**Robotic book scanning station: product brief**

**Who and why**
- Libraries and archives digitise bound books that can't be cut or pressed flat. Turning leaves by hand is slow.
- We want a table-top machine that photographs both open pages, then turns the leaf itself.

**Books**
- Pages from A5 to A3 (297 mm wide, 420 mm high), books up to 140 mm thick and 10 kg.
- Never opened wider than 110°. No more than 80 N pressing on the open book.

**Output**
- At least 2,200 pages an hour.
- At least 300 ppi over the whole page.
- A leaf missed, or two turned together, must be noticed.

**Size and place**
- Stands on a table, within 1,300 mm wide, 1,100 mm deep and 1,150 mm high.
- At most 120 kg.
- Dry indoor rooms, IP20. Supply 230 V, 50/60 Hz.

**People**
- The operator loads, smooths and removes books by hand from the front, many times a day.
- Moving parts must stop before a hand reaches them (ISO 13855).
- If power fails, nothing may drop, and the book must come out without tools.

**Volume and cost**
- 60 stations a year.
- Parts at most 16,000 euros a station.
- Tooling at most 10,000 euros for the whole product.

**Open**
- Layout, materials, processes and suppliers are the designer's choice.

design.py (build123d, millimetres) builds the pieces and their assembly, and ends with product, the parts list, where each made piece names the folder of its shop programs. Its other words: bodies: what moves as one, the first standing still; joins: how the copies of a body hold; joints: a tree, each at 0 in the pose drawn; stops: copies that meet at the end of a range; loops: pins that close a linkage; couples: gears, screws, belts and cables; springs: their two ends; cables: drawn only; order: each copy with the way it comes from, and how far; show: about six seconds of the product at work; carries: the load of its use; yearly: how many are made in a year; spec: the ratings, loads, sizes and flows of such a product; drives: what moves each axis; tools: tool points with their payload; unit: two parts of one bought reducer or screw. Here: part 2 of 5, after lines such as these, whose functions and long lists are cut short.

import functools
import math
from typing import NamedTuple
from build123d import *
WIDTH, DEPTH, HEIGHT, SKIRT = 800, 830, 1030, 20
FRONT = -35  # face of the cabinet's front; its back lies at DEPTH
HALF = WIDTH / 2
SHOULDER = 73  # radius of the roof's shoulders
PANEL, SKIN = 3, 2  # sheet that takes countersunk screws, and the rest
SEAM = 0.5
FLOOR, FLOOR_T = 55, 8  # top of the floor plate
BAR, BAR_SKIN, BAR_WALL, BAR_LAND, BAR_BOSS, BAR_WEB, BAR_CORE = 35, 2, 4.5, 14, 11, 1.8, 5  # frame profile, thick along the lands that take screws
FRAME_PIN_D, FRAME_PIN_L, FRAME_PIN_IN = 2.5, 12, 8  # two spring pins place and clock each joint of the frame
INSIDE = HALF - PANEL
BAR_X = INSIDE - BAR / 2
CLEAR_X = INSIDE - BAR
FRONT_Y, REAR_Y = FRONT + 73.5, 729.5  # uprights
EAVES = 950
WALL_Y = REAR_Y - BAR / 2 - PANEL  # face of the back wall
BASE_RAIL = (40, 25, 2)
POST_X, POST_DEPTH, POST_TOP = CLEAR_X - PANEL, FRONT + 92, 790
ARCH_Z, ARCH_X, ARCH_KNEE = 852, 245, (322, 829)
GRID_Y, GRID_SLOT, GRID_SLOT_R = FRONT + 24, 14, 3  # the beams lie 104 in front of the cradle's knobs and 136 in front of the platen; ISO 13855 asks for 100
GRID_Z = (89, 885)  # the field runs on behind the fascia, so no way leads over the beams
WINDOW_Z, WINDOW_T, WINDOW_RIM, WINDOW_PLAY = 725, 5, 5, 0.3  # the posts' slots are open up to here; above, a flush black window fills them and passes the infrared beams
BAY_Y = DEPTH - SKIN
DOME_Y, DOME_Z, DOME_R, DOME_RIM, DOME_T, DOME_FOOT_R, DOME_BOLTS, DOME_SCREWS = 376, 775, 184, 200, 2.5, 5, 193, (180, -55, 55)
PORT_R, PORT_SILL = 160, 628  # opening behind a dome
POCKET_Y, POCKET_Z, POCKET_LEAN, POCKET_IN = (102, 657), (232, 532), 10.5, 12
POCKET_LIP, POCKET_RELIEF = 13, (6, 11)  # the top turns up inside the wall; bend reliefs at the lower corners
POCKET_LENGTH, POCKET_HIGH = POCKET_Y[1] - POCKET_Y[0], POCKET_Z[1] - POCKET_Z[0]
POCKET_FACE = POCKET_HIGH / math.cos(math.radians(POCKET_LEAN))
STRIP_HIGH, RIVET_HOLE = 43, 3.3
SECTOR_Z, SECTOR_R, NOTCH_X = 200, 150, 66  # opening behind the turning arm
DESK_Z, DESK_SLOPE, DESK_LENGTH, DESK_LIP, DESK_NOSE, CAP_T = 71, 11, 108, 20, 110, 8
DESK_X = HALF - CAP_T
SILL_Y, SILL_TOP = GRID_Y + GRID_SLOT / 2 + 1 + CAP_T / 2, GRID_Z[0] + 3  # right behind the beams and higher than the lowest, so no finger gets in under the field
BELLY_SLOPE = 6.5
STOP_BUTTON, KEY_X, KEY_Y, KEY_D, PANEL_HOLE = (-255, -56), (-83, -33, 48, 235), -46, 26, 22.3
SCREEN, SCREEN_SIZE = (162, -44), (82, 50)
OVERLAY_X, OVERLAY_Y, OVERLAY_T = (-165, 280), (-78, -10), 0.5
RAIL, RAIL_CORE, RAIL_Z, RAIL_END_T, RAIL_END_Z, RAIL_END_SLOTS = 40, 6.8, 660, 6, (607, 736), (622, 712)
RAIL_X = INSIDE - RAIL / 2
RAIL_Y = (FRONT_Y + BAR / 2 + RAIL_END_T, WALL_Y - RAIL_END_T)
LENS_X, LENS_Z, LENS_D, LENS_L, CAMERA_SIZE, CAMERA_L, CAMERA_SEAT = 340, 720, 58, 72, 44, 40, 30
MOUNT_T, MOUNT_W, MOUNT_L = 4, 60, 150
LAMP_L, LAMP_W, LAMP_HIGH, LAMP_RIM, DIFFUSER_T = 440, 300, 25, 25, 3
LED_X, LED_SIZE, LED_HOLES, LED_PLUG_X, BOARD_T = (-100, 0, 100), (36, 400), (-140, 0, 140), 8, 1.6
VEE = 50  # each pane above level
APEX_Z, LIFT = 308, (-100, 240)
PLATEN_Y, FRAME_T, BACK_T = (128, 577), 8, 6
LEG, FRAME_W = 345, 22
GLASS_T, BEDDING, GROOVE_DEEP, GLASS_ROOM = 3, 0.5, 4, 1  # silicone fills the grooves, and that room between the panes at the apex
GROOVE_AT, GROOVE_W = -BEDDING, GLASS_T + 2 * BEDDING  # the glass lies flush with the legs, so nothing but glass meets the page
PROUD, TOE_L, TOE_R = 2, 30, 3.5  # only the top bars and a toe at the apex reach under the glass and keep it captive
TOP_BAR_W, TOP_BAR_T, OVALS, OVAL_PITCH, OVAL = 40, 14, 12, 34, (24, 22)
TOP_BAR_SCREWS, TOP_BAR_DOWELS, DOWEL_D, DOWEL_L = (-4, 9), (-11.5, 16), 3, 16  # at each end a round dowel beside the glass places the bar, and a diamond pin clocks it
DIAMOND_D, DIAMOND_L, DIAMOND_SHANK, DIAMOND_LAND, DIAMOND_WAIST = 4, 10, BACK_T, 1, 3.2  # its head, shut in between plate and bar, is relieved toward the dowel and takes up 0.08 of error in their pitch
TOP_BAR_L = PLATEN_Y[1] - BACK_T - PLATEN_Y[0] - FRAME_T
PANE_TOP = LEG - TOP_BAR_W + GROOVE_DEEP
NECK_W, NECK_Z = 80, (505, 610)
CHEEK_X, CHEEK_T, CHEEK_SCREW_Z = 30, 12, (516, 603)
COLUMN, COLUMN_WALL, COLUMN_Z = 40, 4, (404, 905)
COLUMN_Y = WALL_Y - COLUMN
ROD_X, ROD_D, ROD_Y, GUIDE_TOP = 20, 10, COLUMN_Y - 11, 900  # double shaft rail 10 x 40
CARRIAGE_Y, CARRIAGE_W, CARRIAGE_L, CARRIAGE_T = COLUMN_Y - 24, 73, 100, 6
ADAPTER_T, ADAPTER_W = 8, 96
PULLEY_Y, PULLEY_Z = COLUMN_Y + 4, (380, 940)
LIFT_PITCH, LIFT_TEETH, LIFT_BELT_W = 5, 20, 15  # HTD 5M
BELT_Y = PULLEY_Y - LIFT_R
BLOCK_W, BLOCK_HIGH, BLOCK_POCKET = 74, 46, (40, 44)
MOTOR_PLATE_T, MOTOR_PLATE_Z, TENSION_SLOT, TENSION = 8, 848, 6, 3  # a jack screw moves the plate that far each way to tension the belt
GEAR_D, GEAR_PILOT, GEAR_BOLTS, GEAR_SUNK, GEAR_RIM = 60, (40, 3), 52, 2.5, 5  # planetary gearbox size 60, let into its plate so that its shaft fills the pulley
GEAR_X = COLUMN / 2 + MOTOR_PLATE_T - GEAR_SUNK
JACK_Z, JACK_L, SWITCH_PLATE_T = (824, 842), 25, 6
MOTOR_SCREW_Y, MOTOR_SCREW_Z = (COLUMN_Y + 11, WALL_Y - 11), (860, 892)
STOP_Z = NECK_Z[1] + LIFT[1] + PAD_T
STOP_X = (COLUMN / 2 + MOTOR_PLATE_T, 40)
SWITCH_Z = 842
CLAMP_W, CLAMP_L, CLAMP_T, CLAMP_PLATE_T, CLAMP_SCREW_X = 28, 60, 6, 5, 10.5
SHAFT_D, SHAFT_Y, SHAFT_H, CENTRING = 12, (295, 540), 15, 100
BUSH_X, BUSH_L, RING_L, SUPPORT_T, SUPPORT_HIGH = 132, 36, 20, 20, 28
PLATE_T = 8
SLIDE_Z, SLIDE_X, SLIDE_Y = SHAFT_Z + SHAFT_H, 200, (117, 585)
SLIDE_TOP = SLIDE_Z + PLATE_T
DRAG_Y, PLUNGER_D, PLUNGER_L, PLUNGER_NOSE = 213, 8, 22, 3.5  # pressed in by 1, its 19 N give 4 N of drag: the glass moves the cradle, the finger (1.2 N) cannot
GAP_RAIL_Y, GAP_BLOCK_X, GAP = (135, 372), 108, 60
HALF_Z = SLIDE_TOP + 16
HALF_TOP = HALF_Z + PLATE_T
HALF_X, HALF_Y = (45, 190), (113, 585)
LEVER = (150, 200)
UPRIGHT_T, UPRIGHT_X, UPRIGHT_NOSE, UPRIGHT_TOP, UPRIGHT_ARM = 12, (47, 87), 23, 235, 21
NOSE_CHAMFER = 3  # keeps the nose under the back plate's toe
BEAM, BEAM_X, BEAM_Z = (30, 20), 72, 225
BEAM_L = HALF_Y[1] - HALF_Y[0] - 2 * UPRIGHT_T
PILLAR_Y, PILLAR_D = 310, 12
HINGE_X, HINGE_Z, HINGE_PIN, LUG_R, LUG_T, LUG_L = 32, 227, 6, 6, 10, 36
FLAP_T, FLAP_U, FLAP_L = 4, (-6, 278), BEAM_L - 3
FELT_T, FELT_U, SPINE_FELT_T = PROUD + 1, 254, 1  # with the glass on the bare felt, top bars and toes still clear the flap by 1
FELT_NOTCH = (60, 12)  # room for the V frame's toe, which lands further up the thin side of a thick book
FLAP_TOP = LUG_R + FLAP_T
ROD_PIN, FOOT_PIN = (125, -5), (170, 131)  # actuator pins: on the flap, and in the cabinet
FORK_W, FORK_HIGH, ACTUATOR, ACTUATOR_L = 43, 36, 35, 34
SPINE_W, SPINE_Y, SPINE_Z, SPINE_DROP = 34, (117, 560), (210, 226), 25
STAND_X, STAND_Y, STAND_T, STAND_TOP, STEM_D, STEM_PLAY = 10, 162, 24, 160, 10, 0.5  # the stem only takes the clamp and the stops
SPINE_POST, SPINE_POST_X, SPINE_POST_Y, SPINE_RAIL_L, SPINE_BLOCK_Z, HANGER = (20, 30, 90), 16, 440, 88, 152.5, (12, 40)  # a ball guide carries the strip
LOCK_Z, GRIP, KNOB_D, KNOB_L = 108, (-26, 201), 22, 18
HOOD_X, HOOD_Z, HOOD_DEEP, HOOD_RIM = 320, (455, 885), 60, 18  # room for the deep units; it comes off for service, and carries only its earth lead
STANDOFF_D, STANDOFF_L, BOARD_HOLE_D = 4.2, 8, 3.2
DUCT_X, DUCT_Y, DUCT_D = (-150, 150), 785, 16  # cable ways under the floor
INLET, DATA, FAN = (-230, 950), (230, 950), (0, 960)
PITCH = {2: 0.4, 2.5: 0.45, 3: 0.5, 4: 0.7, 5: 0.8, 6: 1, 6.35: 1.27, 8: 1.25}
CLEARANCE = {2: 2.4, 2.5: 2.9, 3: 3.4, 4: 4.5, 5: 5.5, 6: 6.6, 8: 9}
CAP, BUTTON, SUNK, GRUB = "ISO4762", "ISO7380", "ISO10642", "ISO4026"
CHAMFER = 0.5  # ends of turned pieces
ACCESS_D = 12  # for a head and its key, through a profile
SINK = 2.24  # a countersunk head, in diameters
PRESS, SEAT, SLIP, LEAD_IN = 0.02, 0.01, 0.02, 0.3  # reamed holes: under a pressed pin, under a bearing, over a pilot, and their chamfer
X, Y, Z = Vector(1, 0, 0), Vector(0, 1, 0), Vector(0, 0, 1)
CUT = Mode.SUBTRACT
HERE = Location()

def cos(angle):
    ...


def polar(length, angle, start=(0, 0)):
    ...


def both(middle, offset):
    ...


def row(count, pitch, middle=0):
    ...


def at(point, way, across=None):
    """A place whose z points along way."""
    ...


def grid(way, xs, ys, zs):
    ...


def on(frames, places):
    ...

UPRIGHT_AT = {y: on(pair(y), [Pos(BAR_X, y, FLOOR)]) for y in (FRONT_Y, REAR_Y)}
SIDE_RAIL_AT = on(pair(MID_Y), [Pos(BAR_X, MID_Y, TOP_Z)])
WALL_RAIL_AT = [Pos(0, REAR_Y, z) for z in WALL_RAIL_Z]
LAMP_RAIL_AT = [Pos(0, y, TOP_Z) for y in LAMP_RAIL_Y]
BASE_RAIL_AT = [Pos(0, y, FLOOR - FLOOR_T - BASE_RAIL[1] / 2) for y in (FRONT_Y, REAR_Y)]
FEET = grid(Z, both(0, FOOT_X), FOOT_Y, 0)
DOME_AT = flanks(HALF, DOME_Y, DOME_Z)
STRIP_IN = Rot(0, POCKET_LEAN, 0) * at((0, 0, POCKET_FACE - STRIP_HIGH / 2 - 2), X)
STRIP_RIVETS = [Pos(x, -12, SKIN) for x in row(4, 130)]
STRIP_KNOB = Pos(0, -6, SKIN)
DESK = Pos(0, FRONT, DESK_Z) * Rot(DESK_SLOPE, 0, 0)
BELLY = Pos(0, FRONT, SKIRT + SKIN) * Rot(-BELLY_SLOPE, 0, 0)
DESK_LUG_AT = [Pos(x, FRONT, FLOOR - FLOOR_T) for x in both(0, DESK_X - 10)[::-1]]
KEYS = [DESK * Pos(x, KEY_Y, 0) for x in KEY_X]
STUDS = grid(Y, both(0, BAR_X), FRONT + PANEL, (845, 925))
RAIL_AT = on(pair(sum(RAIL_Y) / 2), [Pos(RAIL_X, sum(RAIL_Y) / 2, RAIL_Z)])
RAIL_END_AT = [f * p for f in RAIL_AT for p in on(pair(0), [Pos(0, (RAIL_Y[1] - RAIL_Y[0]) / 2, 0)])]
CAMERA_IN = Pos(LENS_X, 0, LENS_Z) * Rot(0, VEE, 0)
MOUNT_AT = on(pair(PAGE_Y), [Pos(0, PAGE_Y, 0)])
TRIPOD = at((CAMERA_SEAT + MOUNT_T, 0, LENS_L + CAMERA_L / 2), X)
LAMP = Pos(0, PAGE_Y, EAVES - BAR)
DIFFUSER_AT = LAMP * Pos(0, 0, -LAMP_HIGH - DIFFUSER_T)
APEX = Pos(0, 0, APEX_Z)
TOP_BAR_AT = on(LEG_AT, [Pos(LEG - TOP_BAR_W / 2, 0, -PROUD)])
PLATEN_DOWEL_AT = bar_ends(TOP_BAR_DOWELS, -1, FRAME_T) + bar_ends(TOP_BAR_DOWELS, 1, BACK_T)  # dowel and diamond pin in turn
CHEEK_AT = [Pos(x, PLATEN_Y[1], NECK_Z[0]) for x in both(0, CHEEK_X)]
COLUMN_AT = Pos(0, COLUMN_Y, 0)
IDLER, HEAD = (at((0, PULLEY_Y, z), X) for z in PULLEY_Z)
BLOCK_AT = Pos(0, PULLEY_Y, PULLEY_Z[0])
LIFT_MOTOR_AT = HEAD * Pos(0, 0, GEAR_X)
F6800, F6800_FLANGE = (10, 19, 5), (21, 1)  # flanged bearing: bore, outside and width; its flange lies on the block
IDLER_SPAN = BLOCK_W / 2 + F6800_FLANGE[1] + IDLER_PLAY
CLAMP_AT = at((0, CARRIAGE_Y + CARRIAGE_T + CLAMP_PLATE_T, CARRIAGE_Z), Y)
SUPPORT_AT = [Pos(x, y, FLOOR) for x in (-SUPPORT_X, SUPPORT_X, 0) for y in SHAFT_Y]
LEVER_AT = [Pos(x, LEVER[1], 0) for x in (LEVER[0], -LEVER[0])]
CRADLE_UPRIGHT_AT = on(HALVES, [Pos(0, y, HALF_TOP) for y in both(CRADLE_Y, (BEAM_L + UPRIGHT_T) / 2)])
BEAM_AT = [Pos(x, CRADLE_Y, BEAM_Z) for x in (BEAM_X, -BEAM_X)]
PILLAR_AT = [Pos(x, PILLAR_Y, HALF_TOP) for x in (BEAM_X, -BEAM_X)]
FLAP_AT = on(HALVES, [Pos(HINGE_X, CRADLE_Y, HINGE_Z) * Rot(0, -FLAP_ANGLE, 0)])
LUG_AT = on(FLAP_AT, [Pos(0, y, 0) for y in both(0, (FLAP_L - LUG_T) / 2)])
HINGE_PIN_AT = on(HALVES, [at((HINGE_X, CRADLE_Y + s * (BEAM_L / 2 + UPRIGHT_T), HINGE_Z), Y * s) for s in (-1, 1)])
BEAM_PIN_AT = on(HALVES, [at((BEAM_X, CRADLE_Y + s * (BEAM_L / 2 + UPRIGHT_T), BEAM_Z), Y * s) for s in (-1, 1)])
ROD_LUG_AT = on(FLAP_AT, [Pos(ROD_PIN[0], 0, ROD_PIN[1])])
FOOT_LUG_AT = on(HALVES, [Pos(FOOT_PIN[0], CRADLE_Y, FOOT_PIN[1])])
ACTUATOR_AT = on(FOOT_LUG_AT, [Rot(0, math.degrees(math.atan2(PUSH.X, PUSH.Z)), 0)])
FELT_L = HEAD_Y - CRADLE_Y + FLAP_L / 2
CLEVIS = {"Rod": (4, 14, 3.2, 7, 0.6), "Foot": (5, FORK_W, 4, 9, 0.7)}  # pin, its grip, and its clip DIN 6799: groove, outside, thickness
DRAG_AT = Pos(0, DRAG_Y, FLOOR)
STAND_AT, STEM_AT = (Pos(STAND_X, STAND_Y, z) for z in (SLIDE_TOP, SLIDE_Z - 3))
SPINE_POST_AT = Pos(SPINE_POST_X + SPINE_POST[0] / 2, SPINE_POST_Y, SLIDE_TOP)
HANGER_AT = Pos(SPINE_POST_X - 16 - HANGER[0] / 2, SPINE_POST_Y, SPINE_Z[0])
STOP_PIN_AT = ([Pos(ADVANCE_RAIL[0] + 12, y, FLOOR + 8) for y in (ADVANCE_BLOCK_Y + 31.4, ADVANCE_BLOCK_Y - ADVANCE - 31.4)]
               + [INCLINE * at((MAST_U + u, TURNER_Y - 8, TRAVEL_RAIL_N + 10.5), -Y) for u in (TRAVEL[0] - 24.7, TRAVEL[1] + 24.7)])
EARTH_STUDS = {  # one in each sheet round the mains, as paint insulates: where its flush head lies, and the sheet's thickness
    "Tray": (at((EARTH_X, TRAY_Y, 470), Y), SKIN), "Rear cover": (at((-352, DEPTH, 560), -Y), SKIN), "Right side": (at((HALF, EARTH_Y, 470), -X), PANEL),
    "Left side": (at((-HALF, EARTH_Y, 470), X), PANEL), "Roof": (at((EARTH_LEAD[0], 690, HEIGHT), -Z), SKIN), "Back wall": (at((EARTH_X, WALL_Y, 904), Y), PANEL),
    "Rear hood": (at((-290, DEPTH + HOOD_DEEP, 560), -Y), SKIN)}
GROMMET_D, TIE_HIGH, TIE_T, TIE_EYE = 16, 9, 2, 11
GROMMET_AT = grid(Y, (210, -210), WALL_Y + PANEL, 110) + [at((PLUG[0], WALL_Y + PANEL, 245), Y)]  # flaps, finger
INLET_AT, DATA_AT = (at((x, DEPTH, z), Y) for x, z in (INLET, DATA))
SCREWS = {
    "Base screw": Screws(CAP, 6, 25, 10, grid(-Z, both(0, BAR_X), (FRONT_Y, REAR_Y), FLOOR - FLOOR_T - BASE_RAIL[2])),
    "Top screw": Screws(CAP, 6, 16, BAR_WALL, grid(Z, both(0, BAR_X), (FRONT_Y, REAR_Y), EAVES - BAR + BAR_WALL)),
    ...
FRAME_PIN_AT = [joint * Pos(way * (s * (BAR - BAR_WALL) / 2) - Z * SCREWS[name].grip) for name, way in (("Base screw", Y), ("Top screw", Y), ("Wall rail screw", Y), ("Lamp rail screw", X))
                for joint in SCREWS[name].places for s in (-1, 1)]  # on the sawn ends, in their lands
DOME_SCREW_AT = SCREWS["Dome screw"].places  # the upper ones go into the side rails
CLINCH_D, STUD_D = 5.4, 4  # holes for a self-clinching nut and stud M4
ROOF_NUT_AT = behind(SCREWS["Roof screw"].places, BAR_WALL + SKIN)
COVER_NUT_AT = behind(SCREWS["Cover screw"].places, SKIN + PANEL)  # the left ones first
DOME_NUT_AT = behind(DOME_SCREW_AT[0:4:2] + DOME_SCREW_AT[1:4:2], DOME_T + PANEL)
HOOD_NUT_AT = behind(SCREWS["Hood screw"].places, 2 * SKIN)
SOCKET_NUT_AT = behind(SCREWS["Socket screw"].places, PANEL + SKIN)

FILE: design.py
# ---- Features
def outline(*corners):
    """A polygon; a third number rounds that corner."""
    with BuildSketch() as sketch:
        Polygon(*[c[:2] for c in corners], align=None)
        for c in corners:
            if len(c) > 2 and c[2]:
                fillet(sketch.vertices().sort_by_distance(c[:2])[0], c[2])
    return sketch.sketch


def oblong(a, b, r=0):
    return outline((a[0], b[0], r), (a[1], b[0], r), (a[1], b[1], r), (a[0], b[1], r))


def slots(width, *runs):
    """Slots with round ends, each from one centre to the other."""
    with BuildSketch() as sketch:
        for a, b in runs:
            SlotCenterPoint(((a[0] + b[0]) / 2, (a[1] + b[1]) / 2), b, width)
    return sketch.sketch


def bent(t, *path):
    """The section of a bent sheet that lies to the left of path. Inner radii are t, or a corner's third number."""
    ways = [(Vector(b[:2]) - Vector(a[:2])).normalized() for a, b in zip(path, path[1:])]
    near, far = [], []
    for k, corner in enumerate(path):
        a, b = ways[max(k - 1, 0)], ways[min(k, len(ways) - 1)]
        shift = Z.cross(a + b) * (t / (1 + a.dot(b)))
        r = corner[2] if len(corner) > 2 else t
        radii = (0, 0) if k in (0, len(ways)) else (r + t, r) if a.cross(b).Z > 0 else (r, r + t)
        near.append((*corner[:2], radii[0]))
        far.append((corner[0] + shift.X, corner[1] + shift.Y, radii[1]))
    return outline(*near, *far[::-1])


def along_x(sketch, start, end, mode=Mode.ADD, frame=HERE):
    """Extrudes a sketch drawn in y, z."""
    extrude(frame * (Plane.YZ.offset(start) * sketch), end - start, dir=way_of(frame, X), mode=mode)


def along_y(sketch, start, end, mode=Mode.ADD, frame=HERE):
    """Extrudes a sketch drawn in x, z."""
    extrude(frame * (Plane.XZ.offset(-start) * sketch), end - start, dir=way_of(frame, Y), mode=mode)


def along_z(sketch, start, end, mode=Mode.ADD, frame=HERE):
    """Extrudes a sketch drawn in x, y."""
    extrude(frame * (Plane.XY.offset(start) * sketch), end - start, dir=way_of(frame, Z), mode=mode)


def way_of(frame, way=Z):
    return (frame * Pos(way)).position - frame.position


def block(xs, ys, zs, mode=Mode.ADD):
    with Locations((xs[0], ys[0], zs[0])):
        Box(xs[1] - xs[0], ys[1] - ys[0], zs[1] - zs[0], align=Align.MIN, mode=mode)


def turned(*profile, mode=Mode.ADD):
    """Revolves corners (radius, z) about z."""
    revolve(Plane.XZ * outline(*profile), Axis.Z, mode=mode)


def rounds(places, d, start, end, mode=Mode.ADD):
    with Locations(*on(list(places), [Pos(0, 0, (start + end) / 2)])):
        Cylinder(d / 2, abs(end - start), mode=mode)


def hexagon(across, start, end, mode=Mode.ADD, place=HERE):
    along_z(outline(*[polar(across / 2 / cos(30), 60 * k) for k in range(6)]), start, end, mode, place)


def seen(places, frame):
    """Places as the piece that stands at frame sees them; for a list of frames, all of them as each of its copies sees them."""
    return [f.inverse() * p for f in (frame if isinstance(frame, list) else [frame]) for p in places]


def drill(places, d, start, end, frame=HERE):
    rounds(seen(places, frame), d, start, end, CUT)


def blind(places, d, start, end, frame=HERE):
    """A drilled hole down from start, with the drill's point under end."""
    drill(places, d, start, end, frame)
    with Locations(*on(seen(places, frame), [Pos(0, 0, end) * Rot(180, 0, 0)])):
        Cone(d / 2, 0, 0.3 * d, align=(Align.CENTER, Align.CENTER, Align.MIN), mode=CUT)


def lead_in(places, d, face, inward, frame=HERE):
    with Locations(*on(seen(places, frame), [Pos(0, 0, face) * Rot(0 if inward > 0 else 180, 0, 0)])):
        Cone(d / 2 + LEAD_IN, d / 2, LEAD_IN, align=(Align.CENTER, Align.CENTER, Align.MIN), mode=CUT)


def ream(places, d, start, end, frame=HERE):
    """A reamed hole from face to face, with a lead-in at each."""
    drill(places, d, start, end, frame)
    lead_in(places, d, start, end - start, frame)
    lead_in(places, d, end, start - end, frame)


def clear(name, frame=HERE, access=0):
    """Clearance holes for those screws, countersunk if they are; access: a hole for head and key through the rest of a profile."""
    s = SCREWS[name]
    drill(s.places, CLEARANCE[s.d], 0, -s.grip, frame)
    if s.kind == SUNK:
        with Locations(*seen(s.places, frame)):
            Cone(s.d / 2, SINK * s.d / 2, (SINK - 1) * s.d / 2, align=(Align.CENTER, Align.CENTER, Align.MAX), mode=CUT)
    if access:
        drill(s.places, ACCESS_D, 0, access, frame)


def tap(name, frame=HERE, through=0, cored=False):
    """Tapped holes for those screws: through a wall of that thickness, in a profile's core, or blind."""
    s = SCREWS[name]
    end = s.grip + through if through else math.ceil(s.length + 1.5 * PITCH[s.d])
    drill(s.places, s.d, -s.grip, -end, frame)
    if not through and not cored:
        blind(s.places, s.d - PITCH[s.d], -end, -end - 2 * PITCH[s.d], frame)


# ---- Frame
def frame_section():
    with BuildSketch() as section:
        RectangleRounded(BAR, BAR, 2)
        Rectangle(BAR - 2 * BAR_SKIN, BAR - 2 * BAR_SKIN, mode=CUT)
        with PolarLocations((BAR - BAR_WALL) / 2, 4):
            Rectangle(BAR_WALL, BAR_LAND)
        Circle(BAR_BOSS / 2)
        for turn in (45, -45):
            Rectangle(1.3 * BAR, BAR_WEB, rotation=turn)
        fillet([v for hollow in section.face().inner_wires() for v in hollow.vertices() if min(abs(v.X), abs(v.Y)) > BAR_LAND / 2 + 1], 1)
        Circle(BAR_CORE / 2, mode=CUT)
    return section.sketch


ACCESS = BAR - BAR_WALL
UPRIGHT_L = EAVES - BAR - FLOOR
SIDE_RAIL_L = REAR_Y - FRONT_Y + BAR + 8


def pin_holes(frame):
    """For the spring pins: in a bar's two ends."""
    blind(FRAME_PIN_AT, FRAME_PIN_D, 0, -FRAME_PIN_IN - 1, frame)


def upright(y, tapped, crossed=()):
    with BuildPart() as bar:
        along_z(frame_section(), 0, UPRIGHT_L)
        for name in ("Base screw", "Top screw"):
            tap(name, UPRIGHT_AT[y][0], cored=True)
        pin_holes(UPRIGHT_AT[y][0])
        drill(FRAME_PIN_AT, FRAME_PIN_D, 0, BAR_WALL, UPRIGHT_AT[y][0])
        for name in tapped:
            tap(name, UPRIGHT_AT[y], BAR_WALL)
        for name in crossed:
            clear(name, UPRIGHT_AT[y][0], ACCESS)
    return bar.part


def make_front_upright():
    return upright(FRONT_Y, ("Side screw", "Post screw", "Grid screw", "Rail front screw"))


def make_rear_upright():
    return upright(REAR_Y, ("Side screw", "Wall screw", "Rail rear screw"), ["Wall rail screw"])


def make_side_rail():
    with BuildPart() as bar:
        along_y(frame_section(), *both(0, SIDE_RAIL_L / 2))
        for name in ("Top screw", "Lamp rail screw", "Roof screw"):
            clear(name, SIDE_RAIL_AT[0], ACCESS)
        drill(FRAME_PIN_AT, FRAME_PIN_D, 0, BAR_WALL, SIDE_RAIL_AT[0])
        drill(DOME_SCREW_AT[4:], 4, 0, -DOME_T - PANEL - BAR_WALL, SIDE_RAIL_AT)
    return bar.part


def make_wall_rail():
    with BuildPart() as bar:
        along_x(frame_section(), -CLEAR_X, CLEAR_X)
        tap("Wall rail screw", WALL_RAIL_AT[0], cored=True)
        pin_holes(WALL_RAIL_AT[0])
        tap("Wall screw", WALL_RAIL_AT[0], BAR_WALL)
        tap("Tray screw", WALL_RAIL_AT[0], BAR_WALL)
        clear("Column screw", WALL_RAIL_AT[0], ACCESS)
    return bar.part


def make_lamp_rail():
    with BuildPart() as bar:
        along_x(frame_section(), -CLEAR_X, CLEAR_X)
        tap("Lamp rail screw", LAMP_RAIL_AT[0], cored=True)
        pin_holes(LAMP_RAIL_AT[0])
        tap("Lamp screw", LAMP_RAIL_AT[0], BAR_WALL)
    return bar.part


def tube_section(wide, high, wall):
    with BuildSketch() as section:
        RectangleRounded(wide, high, 1)
        Rectangle(wide - 2 * wall, high - 2 * wall, mode=CUT)
    return section.sketch


DUCT_Z = BASE_RAIL_AT[0].position.Z


def make_base_rail():
    with BuildPart() as bar:
        along_x(tube_section(*BASE_RAIL), -INSIDE, INSIDE)
        clear("Base screw", BASE_RAIL_AT[0], BASE_RAIL[1])
        drill(grid(Y, DUCT_X, 0, 0), DUCT_D, *both(0, BASE_RAIL[0]))
    return bar.part


DUCT_AT = on(BASE_RAIL_AT, grid(Y, DUCT_X, BASE_RAIL[0] / 2, 0))
FLOOR_HOLES, FLOOR_HOLE_D = grid(Z, DUCT_X, DUCT_Y, FLOOR), 30


def make_floor_plate():
    with BuildPart() as plate:
        along_z(oblong((-INSIDE, INSIDE), (FRONT + PANEL + SEAM, BAY_Y - 2 * PANEL), 2), FLOOR - FLOOR_T, FLOOR)
        clear("Base screw")
        clear("Lug screw")
        for name in ("Support screw", "Advance rail screw", "Bracket screw", "Earth screw"):
            tap(name, through=FLOOR_T)
        ream(STOP_PIN_AT[:2], 4 - PRESS, -8, -8 - FLOOR_T)
        drill(FEET, 8, 0, FLOOR)
        drill([DRAG_AT], PLUNGER_D + 2, 0, -FLOOR_T)  # the drag is set from below
        drill(FRAME_PIN_AT, FRAME_PIN_D, 0, FLOOR_T)
        drill(FLOOR_HOLES, FLOOR_HOLE_D, 0, -FLOOR_T)
    return plate.part


def earth_hole(name):
    place, t = EARTH_STUDS[name]
    drill([place], STUD_D, 0, t)


SLANT = (165, 470)  # slanted opening, room for the loops of the finger's cables


def make_back_wall():
    with BuildPart() as wall:
        along_y(oblong((-INSIDE, INSIDE), (FLOOR + SEAM, EAVES - BAR - 1), 2), WALL_Y, WALL_Y + PANEL)
        with BuildSketch(Plane.XZ.offset(-WALL_Y)):
            with Locations((0, SECTOR_Z)):
                Circle(SECTOR_R)
            Polygon((-30, SECTOR_Z - 10), (30, SECTOR_Z - 10), polar(400, VEE, (30, SECTOR_Z - 10)), polar(400, 180 - VEE, (-30, SECTOR_Z - 10)), align=None, mode=Mode.INTERSECT)
            Polygon((-NOTCH_X, 0), (NOTCH_X, 0), (NOTCH_X, SECTOR_Z + 45), (-NOTCH_X, SECTOR_Z + 45), align=None)
            with Locations(SLANT):
                RectangleRounded(150, 56, 8, rotation=VEE)
        extrude(amount=-PANEL, mode=CUT)
        for name in ("Wall screw", "Rail rear screw", "Column screw", "Block screw", "Turner post screw"):
            clear(name)
        drill(GROMMET_AT, GROMMET_D, 0, -PANEL)
        tap("Tie screw", through=PANEL)
        earth_hole("Back wall")
    return wall.part


# ---- Skin
def cabinet_outline(bottom):
    return outline((-HALF, bottom), (HALF, bottom), (HALF, HEIGHT, SHOULDER), (-HALF, HEIGHT, SHOULDER))


def make_fascia():
    with BuildPart() as fascia:
        along_y(cabinet_outline(POST_TOP), FRONT, FRONT + PANEL)
        with BuildSketch(Plane.XZ.offset(-FRONT)):
            with BuildLine():
                for s in (-1, 1):
                    Line((0, POST_TOP), (s * POST_X, POST_TOP))
                    Line((s * POST_X, POST_TOP), (s * POST_X, POST_TOP + 7))
                    ThreePointArc((s * POST_X, POST_TOP + 7), (s * ARCH_KNEE[0], ARCH_KNEE[1]), (s * ARCH_X, ARCH_Z))
                Line((-ARCH_X, ARCH_Z), (ARCH_X, ARCH_Z))
            make_face()
        extrude(amount=-PANEL, mode=CUT)
    return fascia.part

def make_right_post():
    tab = (800, 940)  # carries the fascia
    notch_y, notch_z, notch_r = FRONT + 48, 912, 5  # clears the side rail, so the uprights' round edges lead the front in
    with BuildPart() as post:
        along_z(bent(PANEL, (POST_X, POST_DEPTH), (POST_X, FRONT), (HALF, FRONT)), DESK_Z + SEAM, POST_TOP - SEAM)
        block((POST_X, CLEAR_X), (FRONT + 3 * PANEL, POST_DEPTH), (POST_TOP - SEAM, tab[0]))
        along_z(bent(PANEL, (POST_X, POST_DEPTH), (POST_X, FRONT + PANEL), (INSIDE - 4, FRONT + PANEL)), *tab)
        along_x(oblong(both(GRID_Y, GRID_SLOT / 2), GRID_Z, GRID_SLOT_R), POST_X, CLEAR_X, CUT)
        along_x(outline((notch_y, notch_z, notch_r), (POST_DEPTH, notch_z), (POST_DEPTH, tab[1]), (notch_y, tab[1])), POST_X, CLEAR_X, CUT)
        clear("Post screw")
        drill(STUDS, CLEARANCE[4], 0, PANEL)
        with Locations(*STUDS):  # room for the studs' collars
            Cone(3.75, 2, 1.75, align=(Align.CENTER, Align.CENTER, Align.MIN), mode=CUT)
    return post.part


def mirrored(part):
    with BuildPart() as other:
        add(part.mirror(Plane.YZ))
    return other.part


def make_left_post():
    return mirrored(make_right_post())


def window_outline(over):
    """The upper end of a post's slot, wider and longer by over."""
    half, top = GRID_SLOT / 2 + over, GRID_Z[1] - WINDOW_Z + over
    return outline((-half, 0), (half, 0), (half, top, GRID_SLOT_R), (-half, top, GRID_SLOT_R))


def make_grid_window():  # black infrared-pass acrylic; both faces that the beams cross stay as cast
    with BuildPart() as window:
        along_x(window_outline(WINDOW_RIM), PANEL, WINDOW_T)
        along_x(window_outline(-WINDOW_PLAY), 0, PANEL)
    return window.part


@functools.cache
def make_right_side():
    with BuildPart() as side:
        along_z(bent(PANEL, (HALF, FRONT + PANEL + SEAM), (HALF, BAY_Y), (BAR_X - 12, BAY_Y)), SKIRT, EAVES - 1)
        with BuildSketch(Plane.YZ.offset(INSIDE)):
            with Locations((DOME_Y, DOME_Z)):
                Circle(PORT_R)
            with Locations((DOME_Y, PORT_SILL)):
                Rectangle(2 * PORT_R, PORT_R, align=(Align.CENTER, Align.MAX), mode=CUT)
        extrude(amount=PANEL, mode=CUT)
        along_x(oblong((POCKET_Y[0] - 0.2, POCKET_Y[1] + 0.2), (POCKET_Z[0] - 0.2, POCKET_Z[1] + 0.2)), INSIDE, HALF, CUT)
        clear("Side screw")
        drill(COVER_NUT_AT + DOME_NUT_AT, CLINCH_D, 0, -PANEL)
        drill(DOME_SCREW_AT[4:], CLEARANCE[4], 0, -DOME_T - PANEL)
        earth_hole("Right side")
    return side.part


def make_left_side():
    return mirrored(make_right_side())


def make_roof():
    with BuildPart() as roof:
        r = SHOULDER - SKIN
        along_y(bent(SKIN, (CLEAR_X + 4, EAVES), (HALF, EAVES), (HALF, HEIGHT, r), (-HALF, HEIGHT, r), (-HALF, EAVES), (-CLEAR_X - 4, EAVES)), FRONT + PANEL + SEAM, BAY_Y - SEAM)
        drill(ROOF_NUT_AT, CLINCH_D, 0, -SKIN)
        earth_hole("Roof")
    return roof.part


def make_rear_cover():
    with BuildPart() as cover:
        along_y(cabinet_outline(SKIRT), BAY_Y, DEPTH)
        grille = [((FAN[0] - math.sqrt(34 ** 2 - z * z), FAN[1] + z), (FAN[0] + math.sqrt(34 ** 2 - z * z), FAN[1] + z)) for z in row(7, 9)]
        along_y(slots(5, *grille), BAY_Y, DEPTH, CUT)
        for place in (INLET_AT, DATA_AT):  # IEC 60320 C14 module and data sockets
            along_z(oblong(both(0, 14), both(0, 24), 2), -SKIN, 0, CUT, place)
        along_y(oblong(both(0, HOOD_X - 5), (HOOD_Z[0] + 5, HOOD_Z[1] - 5), 5), BAY_Y, DEPTH, CUT)
        drill(HOOD_NUT_AT, CLINCH_D, 0, -SKIN)
        clear("Cover screw")
        clear("Fan screw")
        drill(SOCKET_NUT_AT, CLEARANCE[3], 0, -SKIN)
        earth_hole("Rear cover")
    return cover.part


def make_rear_hood():
    (low, top), rim, back, relief = HOOD_Z, DEPTH + SKIN, DEPTH + HOOD_DEEP, 2 * SKIN + SEAM
    with BuildPart() as hood:
        along_z(bent(SKIN, (HOOD_X + HOOD_RIM, rim), (HOOD_X, rim), (HOOD_X, back), (-HOOD_X, back), (-HOOD_X, rim), (-HOOD_X - HOOD_RIM, rim)), low + relief, top - relief)
        along_x(bent(SKIN, (rim, low - HOOD_RIM), (rim, low), (back, low), (back, top), (rim, top), (rim, top + HOOD_RIM)), *both(0, HOOD_X - relief))
        along_y(slots(5, *[((x, low + 25), (x, low + 85)) for x in row(31, 14)]), back - SKIN, back, CUT)  # the fan's intake
        clear("Hood screw")
        earth_hole("Rear hood")
    return hood.part


def make_dome():
    with BuildPart() as dome:
        with BuildSketch(Plane.XZ):
            Circle(DOME_R)
            Rectangle(DOME_RIM, DOME_T, align=Align.MIN)
            Circle(DOME_R - DOME_T, mode=CUT)
            Rectangle(DOME_RIM, DOME_RIM, align=Align.MIN, mode=Mode.INTERSECT)
        revolve(axis=Axis.Z)
        for inset, z, r in ((DOME_T, 0, DOME_FOOT_R), (0, DOME_T, DOME_FOOT_R - DOME_T)):
            fillet(dome.edges().filter_by(GeomType.CIRCLE).filter_by(lambda e: abs(e.radius - DOME_R + inset) < 0.1 and abs(e.center().Z - z) < 0.01), r)
        drill(DOME_SCREW_AT[::2], CLEARANCE[4], 0, -DOME_T, DOME_AT[0])
    return dome.part


def make_pocket():
    lean, half = Rot(0, POCKET_LEAN, 0), POCKET_LENGTH / 2
    top = (POCKET_HIGH * math.tan(math.radians(POCKET_LEAN)), POCKET_HIGH)
    with BuildPart() as pocket:
        along_z(bent(SKIN, (-80, -half), (0, -half), (0, half), (-80, half)), 0, POCKET_FACE - 6, frame=lean)
        along_y(bent(SKIN, polar(POCKET_FACE - 20, 90 - POCKET_LEAN), top, (-PANEL - 1.5, POCKET_HIGH), (-PANEL - 1.5, POCKET_HIGH + POCKET_LIP)), *both(0, half - 2 * SKIN - 0.5))
        block((-100, -POCKET_IN), both(0, half), (0, 2 * POCKET_HIGH), CUT)
        for s in (-1, 1):  # the cheeks end under the top
            along_y(outline((-POCKET_IN, POCKET_HIGH), (top[0] - 12, POCKET_HIGH), (top[0] - 12, POCKET_HIGH + 20), (-POCKET_IN, POCKET_HIGH + 20)), *both(s * (half - 1), 1), CUT)
            along_z(oblong((-100, 1), both(s * half, POCKET_RELIEF[0])), -20, POCKET_RELIEF[1], CUT, lean)
        drill(on(STRIP_IN, STRIP_RIVETS), RIVET_HOLE, -SKIN, -2 * SKIN)
        drill([STRIP_IN * STRIP_KNOB], CLINCH_D, -SKIN, -2 * SKIN)
    return pocket.part


def make_pocket_strip():
    with BuildPart() as strip:
        along_z(oblong(both(0, POCKET_LENGTH / 2), both(0, STRIP_HIGH / 2), 1), 0, SKIN)
        drill(STRIP_RIVETS, RIVET_HOLE, 0, -SKIN)
        drill([STRIP_KNOB], CLEARANCE[4], 0, -SKIN)
    return strip.part


NOSE = polar(DESK_LENGTH, 180 + DESK_SLOPE, (FRONT, DESK_Z))
LIP = polar(DESK_LIP, 180 + DESK_SLOPE + DESK_NOSE, NOSE)


def make_console():
    with BuildPart() as console:
        along_x(bent(SKIN, (POST_DEPTH, FLOOR), (POST_DEPTH, DESK_Z), (FRONT, DESK_Z), (*NOSE, 3), LIP), -DESK_X, DESK_X)
        clear("Sill screw")
        for s in (-1, 1):  # room for the uprights
            block(both(s * (CLEAR_X + 19.5), 20), (FRONT_Y - BAR / 2 - 4, POST_DEPTH), (FLOOR, DESK_Z), CUT)
        drill(KEYS + [DESK * Pos(*STOP_BUTTON, 0)], PANEL_HOLE, 0, -SKIN)
        along_z(oblong(both(SCREEN[0], SCREEN_SIZE[0] / 2 - 3), both(SCREEN[1], SCREEN_SIZE[1] / 2 - 3), 1), -SKIN, 0, CUT, DESK)
    return console.part


def make_right_console_cap():
    chin = polar(93, 180 - BELLY_SLOPE, (FRONT, SKIRT + SKIN))
    with BuildPart() as cap:
        along_x(outline((FRONT, SKIRT + SKIN), (FRONT, DESK_Z), (*NOSE, 5), LIP, chin), DESK_X, HALF)
        clear("Console screw")
        tap("Belly screw")
    return cap.part


def make_left_console_cap():
    return mirrored(make_right_console_cap())


def make_console_bottom():
    with BuildPart() as plate:
        along_z(oblong((-HALF, HALF), (-92, -1), 1), -SKIN, 0)
        clear("Belly screw", BELLY)
    return plate.part


def make_sill():
    (front, rear), end = both(SILL_Y, CAP_T / 2), POST_X - SEAM
    with BuildPart() as sill:
        along_x(outline((front, DESK_Z), (rear, DESK_Z), (rear, SILL_TOP, 2), (front, SILL_TOP, 2)), -end, end)
        tap("Sill screw")
    return sill.part


DESK_LUG = (20, (-34, 44), 16)


def make_console_lug():
    with BuildPart() as lug:
        block(both(0, DESK_LUG[0] / 2), DESK_LUG[1], (-DESK_LUG[2], 0))
        tap("Lug screw", DESK_LUG_AT[0], DESK_LUG[2])
        tap("Console screw", DESK_LUG_AT[0], DESK_LUG[0])
    return lug.part


def make_overlay():
    (left, right), (front, rear) = OVERLAY_X, OVERLAY_Y
    with BuildPart() as film:
        along_z(outline((left, rear), (left + 45, front, 70), (right, front, 2), (right, rear, 2)), 0, OVERLAY_T)
        drill(KEYS, KEY_D + 1, 0, OVERLAY_T, DESK)
        along_z(oblong(both(SCREEN[0], SCREEN_SIZE[0] / 2 + 0.5), both(SCREEN[1], SCREEN_SIZE[1] / 2 + 0.5), 1), 0, OVERLAY_T, CUT)
    return film.part


# ---- Camera mounts and lamp
RAIL_L = RAIL_Y[1] - RAIL_Y[0]


def rail_section():  # slot 8
    with BuildSketch() as section:
        RectangleRounded(RAIL, RAIL, 2)
        half = [(20, 4.1), (15.5, 4.1), (15.5, 10), (12.5, 10), (7.8, 5.3)]
        with PolarLocations(0, 4):
            Polygon(*half, *[(x, -y) for x, y in half[::-1]], align=None, mode=CUT)
        with GridLocations(30, 30, 2, 2):
            RectangleRounded(6, 6, 1, mode=CUT)
        Circle(RAIL_CORE / 2, mode=CUT)
    return section.sketch


def make_camera_rail():
    with BuildPart() as rail:
        along_y(rail_section(), *both(0, RAIL_L / 2))
        tap("Rail end screw", RAIL_AT[0], cored=True)
    return rail.part


def make_rail_end():
    with BuildPart() as plate:
        along_y(oblong((-15, 15), [z - RAIL_Z for z in RAIL_END_Z], 2), 0, RAIL_END_T)
        along_y(slots(5, *[((0, z - RAIL_Z - run), (0, z - RAIL_Z + run)) for z, run in zip(RAIL_END_SLOTS, (6, 14))]), 0, RAIL_END_T, CUT)
        clear("Rail end screw", RAIL_END_AT[0])
    return plate.part


def make_camera_mount():
    x = RAIL_X - RAIL / 2 - MOUNT_T
    far = (CAMERA_IN * Pos(CAMERA_SEAT, 0, MOUNT_L)).position
    knee = (x, far.Z - (far.X - x) * math.tan(math.radians(90 - VEE)))
    with BuildPart() as mount:
        along_y(bent(MOUNT_T, (far.X, far.Z), knee, (x, RAIL_Z - 16)), *both(0, MOUNT_W / 2))
        along_z(slots(6.8, ((0, -20), (0, 35))), -MOUNT_T, 0, CUT, CAMERA_IN * TRIPOD)  # 1/4-20 UNC tripod screw
        clear("Mount screw", MOUNT_AT[0])
    return mount.part


def make_lamp_tray():
    half, rim, low = LAMP_W / 2, LAMP_W / 2 + LAMP_RIM, PANEL - LAMP_HIGH
    with BuildPart() as tray:
        along_y(bent(PANEL, (rim, low), (half, low), (half, 0), (-half, 0), (-half, low), (-rim, low)), *both(0, LAMP_L / 2))
        clear("Lamp screw", LAMP)
        tap("LED screw", LAMP, PANEL)
        tap("Diffuser screw", LAMP, PANEL)
    return tray.part


def make_diffuser():
    with BuildPart() as pane:
        along_z(oblong(both(0, LAMP_W / 2 + LAMP_RIM), both(0, LAMP_L / 2), 3), 0, DIFFUSER_T)
        drill(SCREWS["Diffuser screw"].places, 4.5, 0, -DIFFUSER_T, DIFFUSER_AT)  # wide, as acrylic grows with heat
    return pane.part


def make_led_board():
    with BuildPart() as board:
        along_z(oblong(both(0, LED_SIZE[0] / 2), both(0, LED_SIZE[1] / 2)), 0, BOARD_T)
        drill(grid(Z, 0, LED_HOLES, 0), BOARD_HOLE_D, 0, BOARD_T)
    return board.part


# ---- Lift
def make_column():
    with BuildPart() as tube:
        along_z(tube_section(COLUMN, COLUMN, COLUMN_WALL), *COLUMN_Z, frame=Pos(0, COLUMN / 2, 0))
        for name in ("Column screw", "Guide screw", "Motor plate screw", "Jack block screw"):
            tap(name, COLUMN_AT, COLUMN_WALL)
    return tube.part


GEAR_RECESS = GEAR_D + 1


def make_motor_plate():
    front, (low, top) = PULLEY_Y - GEAR_D / 2 - GEAR_RIM, both(PULLEY_Z[1], GEAR_D / 2 + GEAR_RIM)
    with BuildPart() as plate:
        along_x(outline((COLUMN_Y + 1, MOTOR_PLATE_Z, 3), (WALL_Y - 1, MOTOR_PLATE_Z, 3), (WALL_Y - 1, top, 6), (front, top, 6), (front, low, 6), (COLUMN_Y + 1, low, 4)), COLUMN / 2, STOP_X[0])
        drill([LIFT_MOTOR_AT], GEAR_RECESS, 0, GEAR_SUNK)
        drill([HEAD], GEAR_PILOT[0] + SLIP, COLUMN / 2, GEAR_X)
        lead_in([HEAD], GEAR_PILOT[0] + SLIP, GEAR_X, -1)
        along_x(slots(TENSION_SLOT, *[[(side, end) for end in both(middle, TENSION)] for side in MOTOR_SCREW_Y for middle in MOTOR_SCREW_Z]), COLUMN / 2, STOP_X[0], CUT)
        clear("Gear screw")
    return plate.part


STOP_HIGH = 20


def make_jack_block():
    with BuildPart() as jack:
        block((COLUMN / 2, STOP_X[1]), (COLUMN_Y + 1, WALL_Y - 1), JACK_Z)
        clear("Jack block screw")
        tap("Jack screw", through=JACK_L)
    return jack.part


def make_lift_stop():
    with BuildPart() as stop:
        block(STOP_X, both(ROD_Y, 10), (STOP_Z, STOP_Z + STOP_HIGH))
        tap("Stop screw", through=STOP_X[1] - STOP_X[0])
    return stop.part


SWITCH_AT = at((CARRIAGE_W / 2 + 1.5, ROD_Y, SWITCH_Z), -X)
SWITCH_NUT_AT = at((STOP_X[1] + SWITCH_PLATE_T, ROD_Y, SWITCH_Z), X)


def make_switch_plate():  # it stands on the column, so tensioning the belt moves neither the stop nor the lift's zero
    (front, rear), (low, knee), top = both(ROD_Y, 11), JACK_Z, STOP_Z + STOP_HIGH
    with BuildPart() as plate:
        along_x(outline((front, low, 4), (WALL_Y - 1, low, 2), (WALL_Y - 1, knee, 2), (rear, knee, 4), (rear, top, 2), (front, top, 2)), STOP_X[1], STOP_X[1] + SWITCH_PLATE_T)
        clear("Jack block screw")
        clear("Stop screw")
        drill([SWITCH_AT], 8, 0, -10)
    return plate.part


BLOCK_Y = (CARRIAGE_Y - PULLEY_Y, WALL_Y - PULLEY_Y)
BLOCK_Z = (COLUMN_Z[0] - BLOCK_HIGH - PULLEY_Z[0], COLUMN_Z[0] - PULLEY_Z[0])
BLOCK_SEAT = F6800[1] - SEAT  # one bore through both walls takes both bearings


def block_pocket():
    return oblong(both(0, BLOCK_POCKET[0] / 2), both(0, BLOCK_POCKET[1] / 2), 9)


def make_idler_block():
    with BuildPart() as body:
        block(both(0, BLOCK_W / 2), BLOCK_Y, BLOCK_Z)
        along_z(block_pocket(), *BLOCK_Z, CUT)
        drill([IDLER], BLOCK_SEAT, *both(0, BLOCK_W / 2), BLOCK_AT)
        for s in (-1, 1):
            lead_in([IDLER], BLOCK_SEAT, s * BLOCK_W / 2, -s, BLOCK_AT)
        tap("Block screw", BLOCK_AT)
    return body.part


IDLER_D, IDLER_END, IDLER_GROOVE = F6800[0], IDLER_SPAN + 4, (8, 1.1)  # groove for DIN 6799 8


def make_idler_shaft():
    r, g, a = IDLER_D / 2, IDLER_GROOVE[0] / 2, IDLER_SPAN
    half = [(0, IDLER_END), (r - CHAMFER, IDLER_END), (r, IDLER_END - CHAMFER), (r, a + IDLER_GROOVE[1]), (g, a + IDLER_GROOVE[1]), (g, a), (r, a)]
    with BuildPart() as shaft:
        turned(*half, *[(x, -z) for x, z in half[::-1]])
    return shaft.part


CLAMP_SLOT = (LIFT_BELT_W + 1, BELT_Y + 0.4 - CLAMP_AT.position.Y)  # squeezes the belt's back by a tenth
CLAMP_GROOVE, CLAMP_TEETH = (3, 2.2), row(CLAMP_L // LIFT_PITCH, LIFT_PITCH)  # HTD 5M: six teeth of each end of the belt


def make_belt_clamp():
    with BuildPart() as clamp:
        block(both(0, CLAMP_W / 2), both(0, CLAMP_L / 2), (0, CLAMP_T))
        block(both(0, CLAMP_SLOT[0] / 2), both(0, CLAMP_L / 2), (0, CLAMP_SLOT[1]), CUT)
        along_z(slots(CLAMP_GROOVE[0], *[[(x, y) for x in both(0, LIFT_BELT_W / 2)] for y in CLAMP_TEETH]), 0, CLAMP_SLOT[1] + CLAMP_GROOVE[1], CUT)
        tap("Clamp screw", CLAMP_AT, CLAMP_T)
        tap("Clamp plate screw", CLAMP_AT, CLAMP_T)
    return clamp.part


def make_clamp_plate():  # it shuts the clamp from the front, in plain view; the carriage then slides over it
    with BuildPart() as plate:
        along_z(oblong(both(0, CLAMP_W / 2 + 0.5), both(0, CLAMP_L / 2), 1), -CLAMP_PLATE_T, 0)
        clear("Clamp plate screw", CLAMP_AT)
        clear("Clamp screw", CLAMP_AT)
    return plate.part


def make_adapter():
    with BuildPart() as plate:
        along_y(oblong(both(0, ADAPTER_W / 2), NECK_Z, 3), CARRIAGE_Y - ADAPTER_T, CARRIAGE_Y)
        clear("Adapter screw")
        clear("Cheek screw")
        drill(SCREWS["Clamp screw"].places, 7.5, 0, ADAPTER_T)  # the belt is changed with the platen on
    return plate.part


def make_cheek():
    long, high = CARRIAGE_Y - ADAPTER_T - PLATEN_Y[1], NECK_Z[1] - NECK_Z[0]
    with BuildPart() as cheek:
        along_x(oblong((0, long), (0, high)), *both(0, CHEEK_T / 2))
        along_x(slots(22, ((long / 2, 40), (long / 2, high - 36))), *both(0, CHEEK_T / 2), CUT)
        tap("Cheek screw", CHEEK_AT[0])
        tap("Platen screw", CHEEK_AT[0])
    return cheek.part


# ---- Platen
def on_leg(along, inward, side=1):
    """A point of the right or left leg, from the apex."""
    x, z = polar(inward, VEE + 90, polar(along, VEE))
    return side * x, z


def groove_path():
    """The middle line of the panes' groove, from left to right."""
    middle = GROOVE_AT + GROOVE_W / 2
    return [on_leg(PANE_TOP - 1, middle, -1), (0, middle / cos(VEE)), on_leg(PANE_TOP - 1, middle)]


def groove():
    left, apex, right = groove_path()
    return slots(GROOVE_W, (apex, left), (apex, right))


def leg_edge(side):
    """The outer edge of a leg, up from the apex: its toe, the length that lies flush with the glass, and the lug that takes the top bar."""
    start = LEG - TOP_BAR_W
    return [(*on_leg(along, inward, side), r) for along, inward, r in ((TOE_L, -PROUD, 0.5), (TOE_L, 0, 0), (start, 0, 0), (start, -PROUD, 0.5), (LEG, -PROUD, 2))]


TOE_TIP = (0, -PROUD / cos(VEE), TOE_R)


def make_vee_frame():
    with BuildPart() as frame:
        leg = lambda s: [*leg_edge(s), (*on_leg(LEG, FRAME_W, s), 4)]
        along_y(outline(TOE_TIP, *leg(1), (0, FRAME_W / cos(VEE), 5), *leg(-1)[::-1]), PLATEN_Y[0], PLATEN_Y[0] + FRAME_T)
        along_y(groove(), PLATEN_Y[0] + FRAME_T - GROOVE_DEEP, PLATEN_Y[0] + FRAME_T, CUT)
        clear("Frame screw", APEX)
        ream(PLATEN_DOWEL_AT[:4], DOWEL_D - PRESS, 0, -FRAME_T, APEX)
        tap("Shoe screw", APEX, FRAME_T)
    return frame.part


def make_back_plate():
    (corner, top), neck = on_leg(LEG, TOP_BAR_T - PROUD), NECK_Z[1] - APEX_Z
    face = PLATEN_Y[1] - BACK_T
    with BuildPart() as plate:
        half = [*leg_edge(1), (corner, top, 2), (NECK_W / 2, top, 4), (NECK_W / 2, neck, 3)]
        along_y(outline(TOE_TIP, *half, *[(-x, z, r) for x, z, r in half[::-1]]), face, PLATEN_Y[1])
        along_y(groove(), face, face + GROOVE_DEEP, CUT)
        clear("Platen screw", APEX)
        clear("Back plate screw", APEX)
        ream(PLATEN_DOWEL_AT[4:], DOWEL_D - PRESS, 0, -BACK_T, APEX)
    return plate.part


OVAL_U = 1


def ovals(ys):
    inner, outer = both(OVAL_U, (OVAL[0] - OVAL[1]) / 2)
    return slots(OVAL[1], *[((inner, y), (outer, y)) for y in ys])


def make_top_bar():
    with BuildPart() as bar:
        block(both(0, TOP_BAR_W / 2), both(0, TOP_BAR_L / 2), (0, TOP_BAR_T))
        block((-TOP_BAR_W / 2, GROOVE_DEEP - TOP_BAR_W / 2), both(0, TOP_BAR_L / 2), both(PROUD + GROOVE_AT + GROOVE_W / 2, GROOVE_W / 2), CUT)
        along_z(ovals(row(OVALS, OVAL_PITCH)), 0, TOP_BAR_T, CUT)
        tap("Frame screw", TOP_BAR_AT)
        for places, d, deep in ((PLATEN_DOWEL_AT[:4:2], DOWEL_D, 12), (PLATEN_DOWEL_AT[1:4:2], DIAMOND_D, DIAMOND_L + 0.5)):
            blind(places, d, -FRAME_T, -FRAME_T - deep, TOP_BAR_AT)
            lead_in(places, d, -FRAME_T, -1, TOP_BAR_AT)
    return bar.part


def make_apex_shoe():
    with BuildPart() as shoe:
        along_y(outline(TOE_TIP, *[(*on_leg(TOE_L, -PROUD, s), 1) for s in (1, -1)]), PLATEN_Y[0] - PANEL, PLATEN_Y[0])
        clear("Shoe screw", APEX)
    return shoe.part


# ---- Cradle
SUPPORT_W = 40


def make_shaft_support():
    with BuildPart() as support:
        block(both(0, SUPPORT_T / 2), both(0, SUPPORT_W / 2), (0, SUPPORT_HIGH))
        ream([at((0, 0, SHAFT_H), X)], SHAFT_D + SLIP, *both(0, SUPPORT_T / 2))
        clear("Support screw", SUPPORT_AT[0])
        drill([HERE], 4, SHAFT_H, SUPPORT_HIGH)
    return support.part


def make_drag_block():
    with BuildPart() as body:
        block(both(0, SUPPORT_T / 2), both(0, SUPPORT_W / 2), (0, SUPPORT_HIGH))
        clear("Support screw", DRAG_AT)
        drill([HERE], PLUNGER_D, 0, SUPPORT_HIGH)
    return body.part


def make_slide_plate():
    with BuildPart() as plate:
        along_z(oblong((-SLIDE_X, SLIDE_X), SLIDE_Y, 3), SLIDE_Z, SLIDE_TOP)
        along_z(oblong((-105, 105), (230, 350), 20), SLIDE_Z, SLIDE_TOP, CUT)
        for name in ("Bush screw", "Stand screw", "Spine post screw"):
            clear(name)
        tap("Gap rail screw", through=PLATE_T)
        drill(LEVER_AT, 6, SLIDE_Z, SLIDE_TOP)
        drill([STAND_AT], STEM_D + 1, 0, -PLATE_T)
    return plate.part


def make_right_half():
    with BuildPart() as plate:
        along_z(oblong(HALF_X, HALF_Y, 2), HALF_Z, HALF_TOP)
        along_z(slots(6.6, ((LEVER[0] - GAP + 0.3, LEVER[1]), (LEVER[0] - 0.3, LEVER[1]))), HALF_Z, HALF_TOP, CUT)
        for name in ("Half screw", "Half cap screw", "Upright screw", "Pillar screw", "Foot lug screw"):
            clear(name)
        tap("Tie screw", through=PLATE_T)
    return plate.part


def make_left_half():
    return mirrored(make_right_half())


SPACER = (20, 6.6, HALF_Z - SLIDE_TOP)


def make_clamp_spacer():
    out, bore, high = SPACER[0] / 2, SPACER[1] / 2, SPACER[2]
    with BuildPart() as spacer:
        turned((bore, 0), (out, 0), (out, high - CHAMFER), (out - CHAMFER, high), (bore, high))
    return spacer.part


def make_cradle_upright():
    top = UPRIGHT_TOP - HALF_TOP
    with BuildPart() as upright:
        along_y(outline((UPRIGHT_X[0], 0), (UPRIGHT_X[1], 0), (UPRIGHT_X[1], top), (UPRIGHT_NOSE + NOSE_CHAMFER, top), (UPRIGHT_NOSE, top - NOSE_CHAMFER),
                        (UPRIGHT_NOSE, top - UPRIGHT_ARM), (UPRIGHT_X[0], top - UPRIGHT_ARM, 5)), *both(0, UPRIGHT_T / 2))
        ream(BEAM_PIN_AT[:1], HINGE_PIN - PRESS, 0, -UPRIGHT_T, CRADLE_UPRIGHT_AT[0])
        ream(HINGE_PIN_AT[:1], HINGE_PIN, 0, -UPRIGHT_T, CRADLE_UPRIGHT_AT[0])  # the pin slips in, and a set screw holds it
        tap("Hinge set screw", CRADLE_UPRIGHT_AT[0], UPRIGHT_TOP - HINGE_Z)
        tap("Upright screw", CRADLE_UPRIGHT_AT[0])
    return upright.part


def make_beam():
    play = 0.4  # at each end, for the saw
    with BuildPart() as beam:
        block(both(0, BEAM[0] / 2), both(0, BEAM_L / 2 - play), both(0, BEAM[1] / 2))
        blind(BEAM_PIN_AT[:2], HINGE_PIN, -UPRIGHT_T, -26, BEAM_AT[0])
        lead_in(BEAM_PIN_AT[:2], HINGE_PIN, -UPRIGHT_T - play, -1, BEAM_AT[0])
        clear("Beam screw", BEAM_AT[0])
    return beam.part


PILLAR_L, PILLAR_COLLAR = BEAM_Z - BEAM[1] / 2 - HALF_TOP, (16, 14)

def make_pillar():
    r, collar = PILLAR_D / 2, PILLAR_COLLAR[0] / 2
    with BuildPart() as pillar:
        turned((0, 0), (collar, 0), (collar, PILLAR_COLLAR[1]), (r, PILLAR_COLLAR[1]), (r, PILLAR_L - CHAMFER), (r - CHAMFER, PILLAR_L), (0, PILLAR_L))
        tap("Pillar screw", PILLAR_AT[0])
        tap("Beam screw", PILLAR_AT[0])
    return pillar.part


def make_flap():
    half = FLAP_L / 2
    with BuildPart() as flap:
        along_z(outline((FLAP_U[0], -half, 1), (FLAP_U[1], -half, 10), (FLAP_U[1], half, 10), (FLAP_U[0], half, 1)), LUG_R, FLAP_TOP)
        clear("Hinge lug screw", FLAP_AT[0])
        clear("Rod lug screw", FLAP_AT[0])
    return flap.part


def make_flap_felt():
    (front, rear), (wide, deep) = both(0, FELT_L / 2), FELT_NOTCH
    with BuildPart() as felt:
        along_z(outline((wide, front), (FELT_U, front, 1), (FELT_U, rear, 1), (FLAP_U[0], rear, 1), (FLAP_U[0], front + deep), (wide, front + deep, 2)), *both(0, FELT_T / 2))
    return felt.part


def make_hinge_lug():
    with BuildPart() as lug:
        along_y(outline((-LUG_R, LUG_R), (-LUG_R, -LUG_R, LUG_R), (LUG_L, -LUG_R, 3), (LUG_L, LUG_R)), *both(0, LUG_T / 2))
        ream([at((0, 0, 0), Y)], 8, *both(0, LUG_T / 2))
        tap("Hinge lug screw", LUG_AT[0], 2 * LUG_R)
    return lug.part


ROD_LUG_T = 8


def make_rod_lug():
    top = LUG_R - ROD_PIN[1]
    with BuildPart() as lug:
        along_y(outline((-17, top), (-17, top - 5), (-7, top - 5, 1), (-5, -5, 4), (5, -5, 4), (7, top - 5, 1), (17, top - 5), (17, top)), *both(0, ROD_LUG_T / 2))
        ream([at((0, 0, 0), Y)], CLEVIS["Rod"][0], *both(0, ROD_LUG_T / 2))
        tap("Rod lug screw", ROD_LUG_AT[0], 5)
    return lug.part


FOOT_LUG = (16, FORK_W - 2 * SKIN - 1, 6)


def make_foot_lug():
    with BuildPart() as lug:
        block(both(0, FOOT_LUG[0] / 2), both(0, FOOT_LUG[1] / 2), (HALF_TOP - FOOT_PIN[1], FOOT_LUG[2]))
        ream([at((0, 0, 0), Y)], CLEVIS["Foot"][0], *both(0, FOOT_LUG[1] / 2))
        tap("Foot lug screw", FOOT_LUG_AT[0])
    return lug.part


def make_actuator_fork():
    half, wide = FORK_W / 2, ACTUATOR / 2
    with BuildPart() as fork:
        along_x(bent(SKIN, (half, -7), (half, FORK_HIGH), (-half, FORK_HIGH), (-half, -7)), -wide, wide)
        along_y(outline((-wide, FORK_HIGH), (-wide, FORK_HIGH - 12), (-6, -7, 5), (6, -7, 5), (wide, FORK_HIGH - 12), (wide, FORK_HIGH)), -half, half, Mode.INTERSECT)
        drill([at((0, 0, 0), Y)], 5.1, -half, half)
        clear("Fork screw", ACTUATOR_AT[0])
    return fork.part


STAND_SECTION = [(-16, 0), (16, 0), (11, STAND_TOP - SLIDE_TOP), (-11, STAND_TOP - SLIDE_TOP)]


def make_spine_stand():
    with BuildPart() as stand:
        along_y(outline(*STAND_SECTION), *both(0, STAND_T / 2))
        drill([HERE], STEM_D + STEM_PLAY, 0, STAND_TOP - SLIDE_TOP)
        drill([at((0, 0, LOCK_Z - SLIDE_TOP), -Y)], 6, 0, STAND_T)
        tap("Stand screw", STAND_AT)
    return stand.part


STEM_FOOT = STEM_AT.position.Z
STEM_HEAD, STEM_SHOULDER, STEM_L, STEM_GROOVE = 14, STAND_TOP + SPINE_DROP - STEM_FOOT, SPINE_Z[0] - STEM_FOOT, (7, 2.05, 3)  # DIN 6799 7


def make_spine_stem():
    r, head, (g, low, high) = STEM_D / 2, STEM_HEAD / 2, STEM_GROOVE
    with BuildPart() as stem:
        turned((0, 0), (r - CHAMFER, 0), (r, CHAMFER), (r, low), (g / 2, low), (g / 2, high), (r, high), (r, STEM_SHOULDER), (head, STEM_SHOULDER), (head, STEM_L), (0, STEM_L))
        tap("Spine screw", STEM_AT)
    return stem.part


def make_spine_post():
    with BuildPart() as post:
        block(both(0, SPINE_POST[0] / 2), both(0, SPINE_POST[1] / 2), (0, SPINE_POST[2]))
        tap("Spine post screw", SPINE_POST_AT)
        tap("Spine rail screw", SPINE_POST_AT)
    return post.part


def make_spine_hanger():
    with BuildPart() as hanger:
        block(both(0, HANGER[0] / 2), both(0, HANGER[1] / 2), (SPINE_BLOCK_Z - 17.5 - SPINE_Z[0], 0))
        clear("Hanger screw", HANGER_AT)
        tap("Spine screw", HANGER_AT)
    return hanger.part


def make_spine_strip():
    with BuildPart() as strip:
        block(both(0, SPINE_W / 2), SPINE_Y, SPINE_Z)
        clear("Spine screw")
        tap("Spine end screw")
    return strip.part


def make_spine_felt():
    with BuildPart() as felt:
        along_z(oblong(both(0, SPINE_W / 2), SPINE_Y, 1), SPINE_Z[1], SPINE_Z[1] + SPINE_FELT_T)
    return felt.part
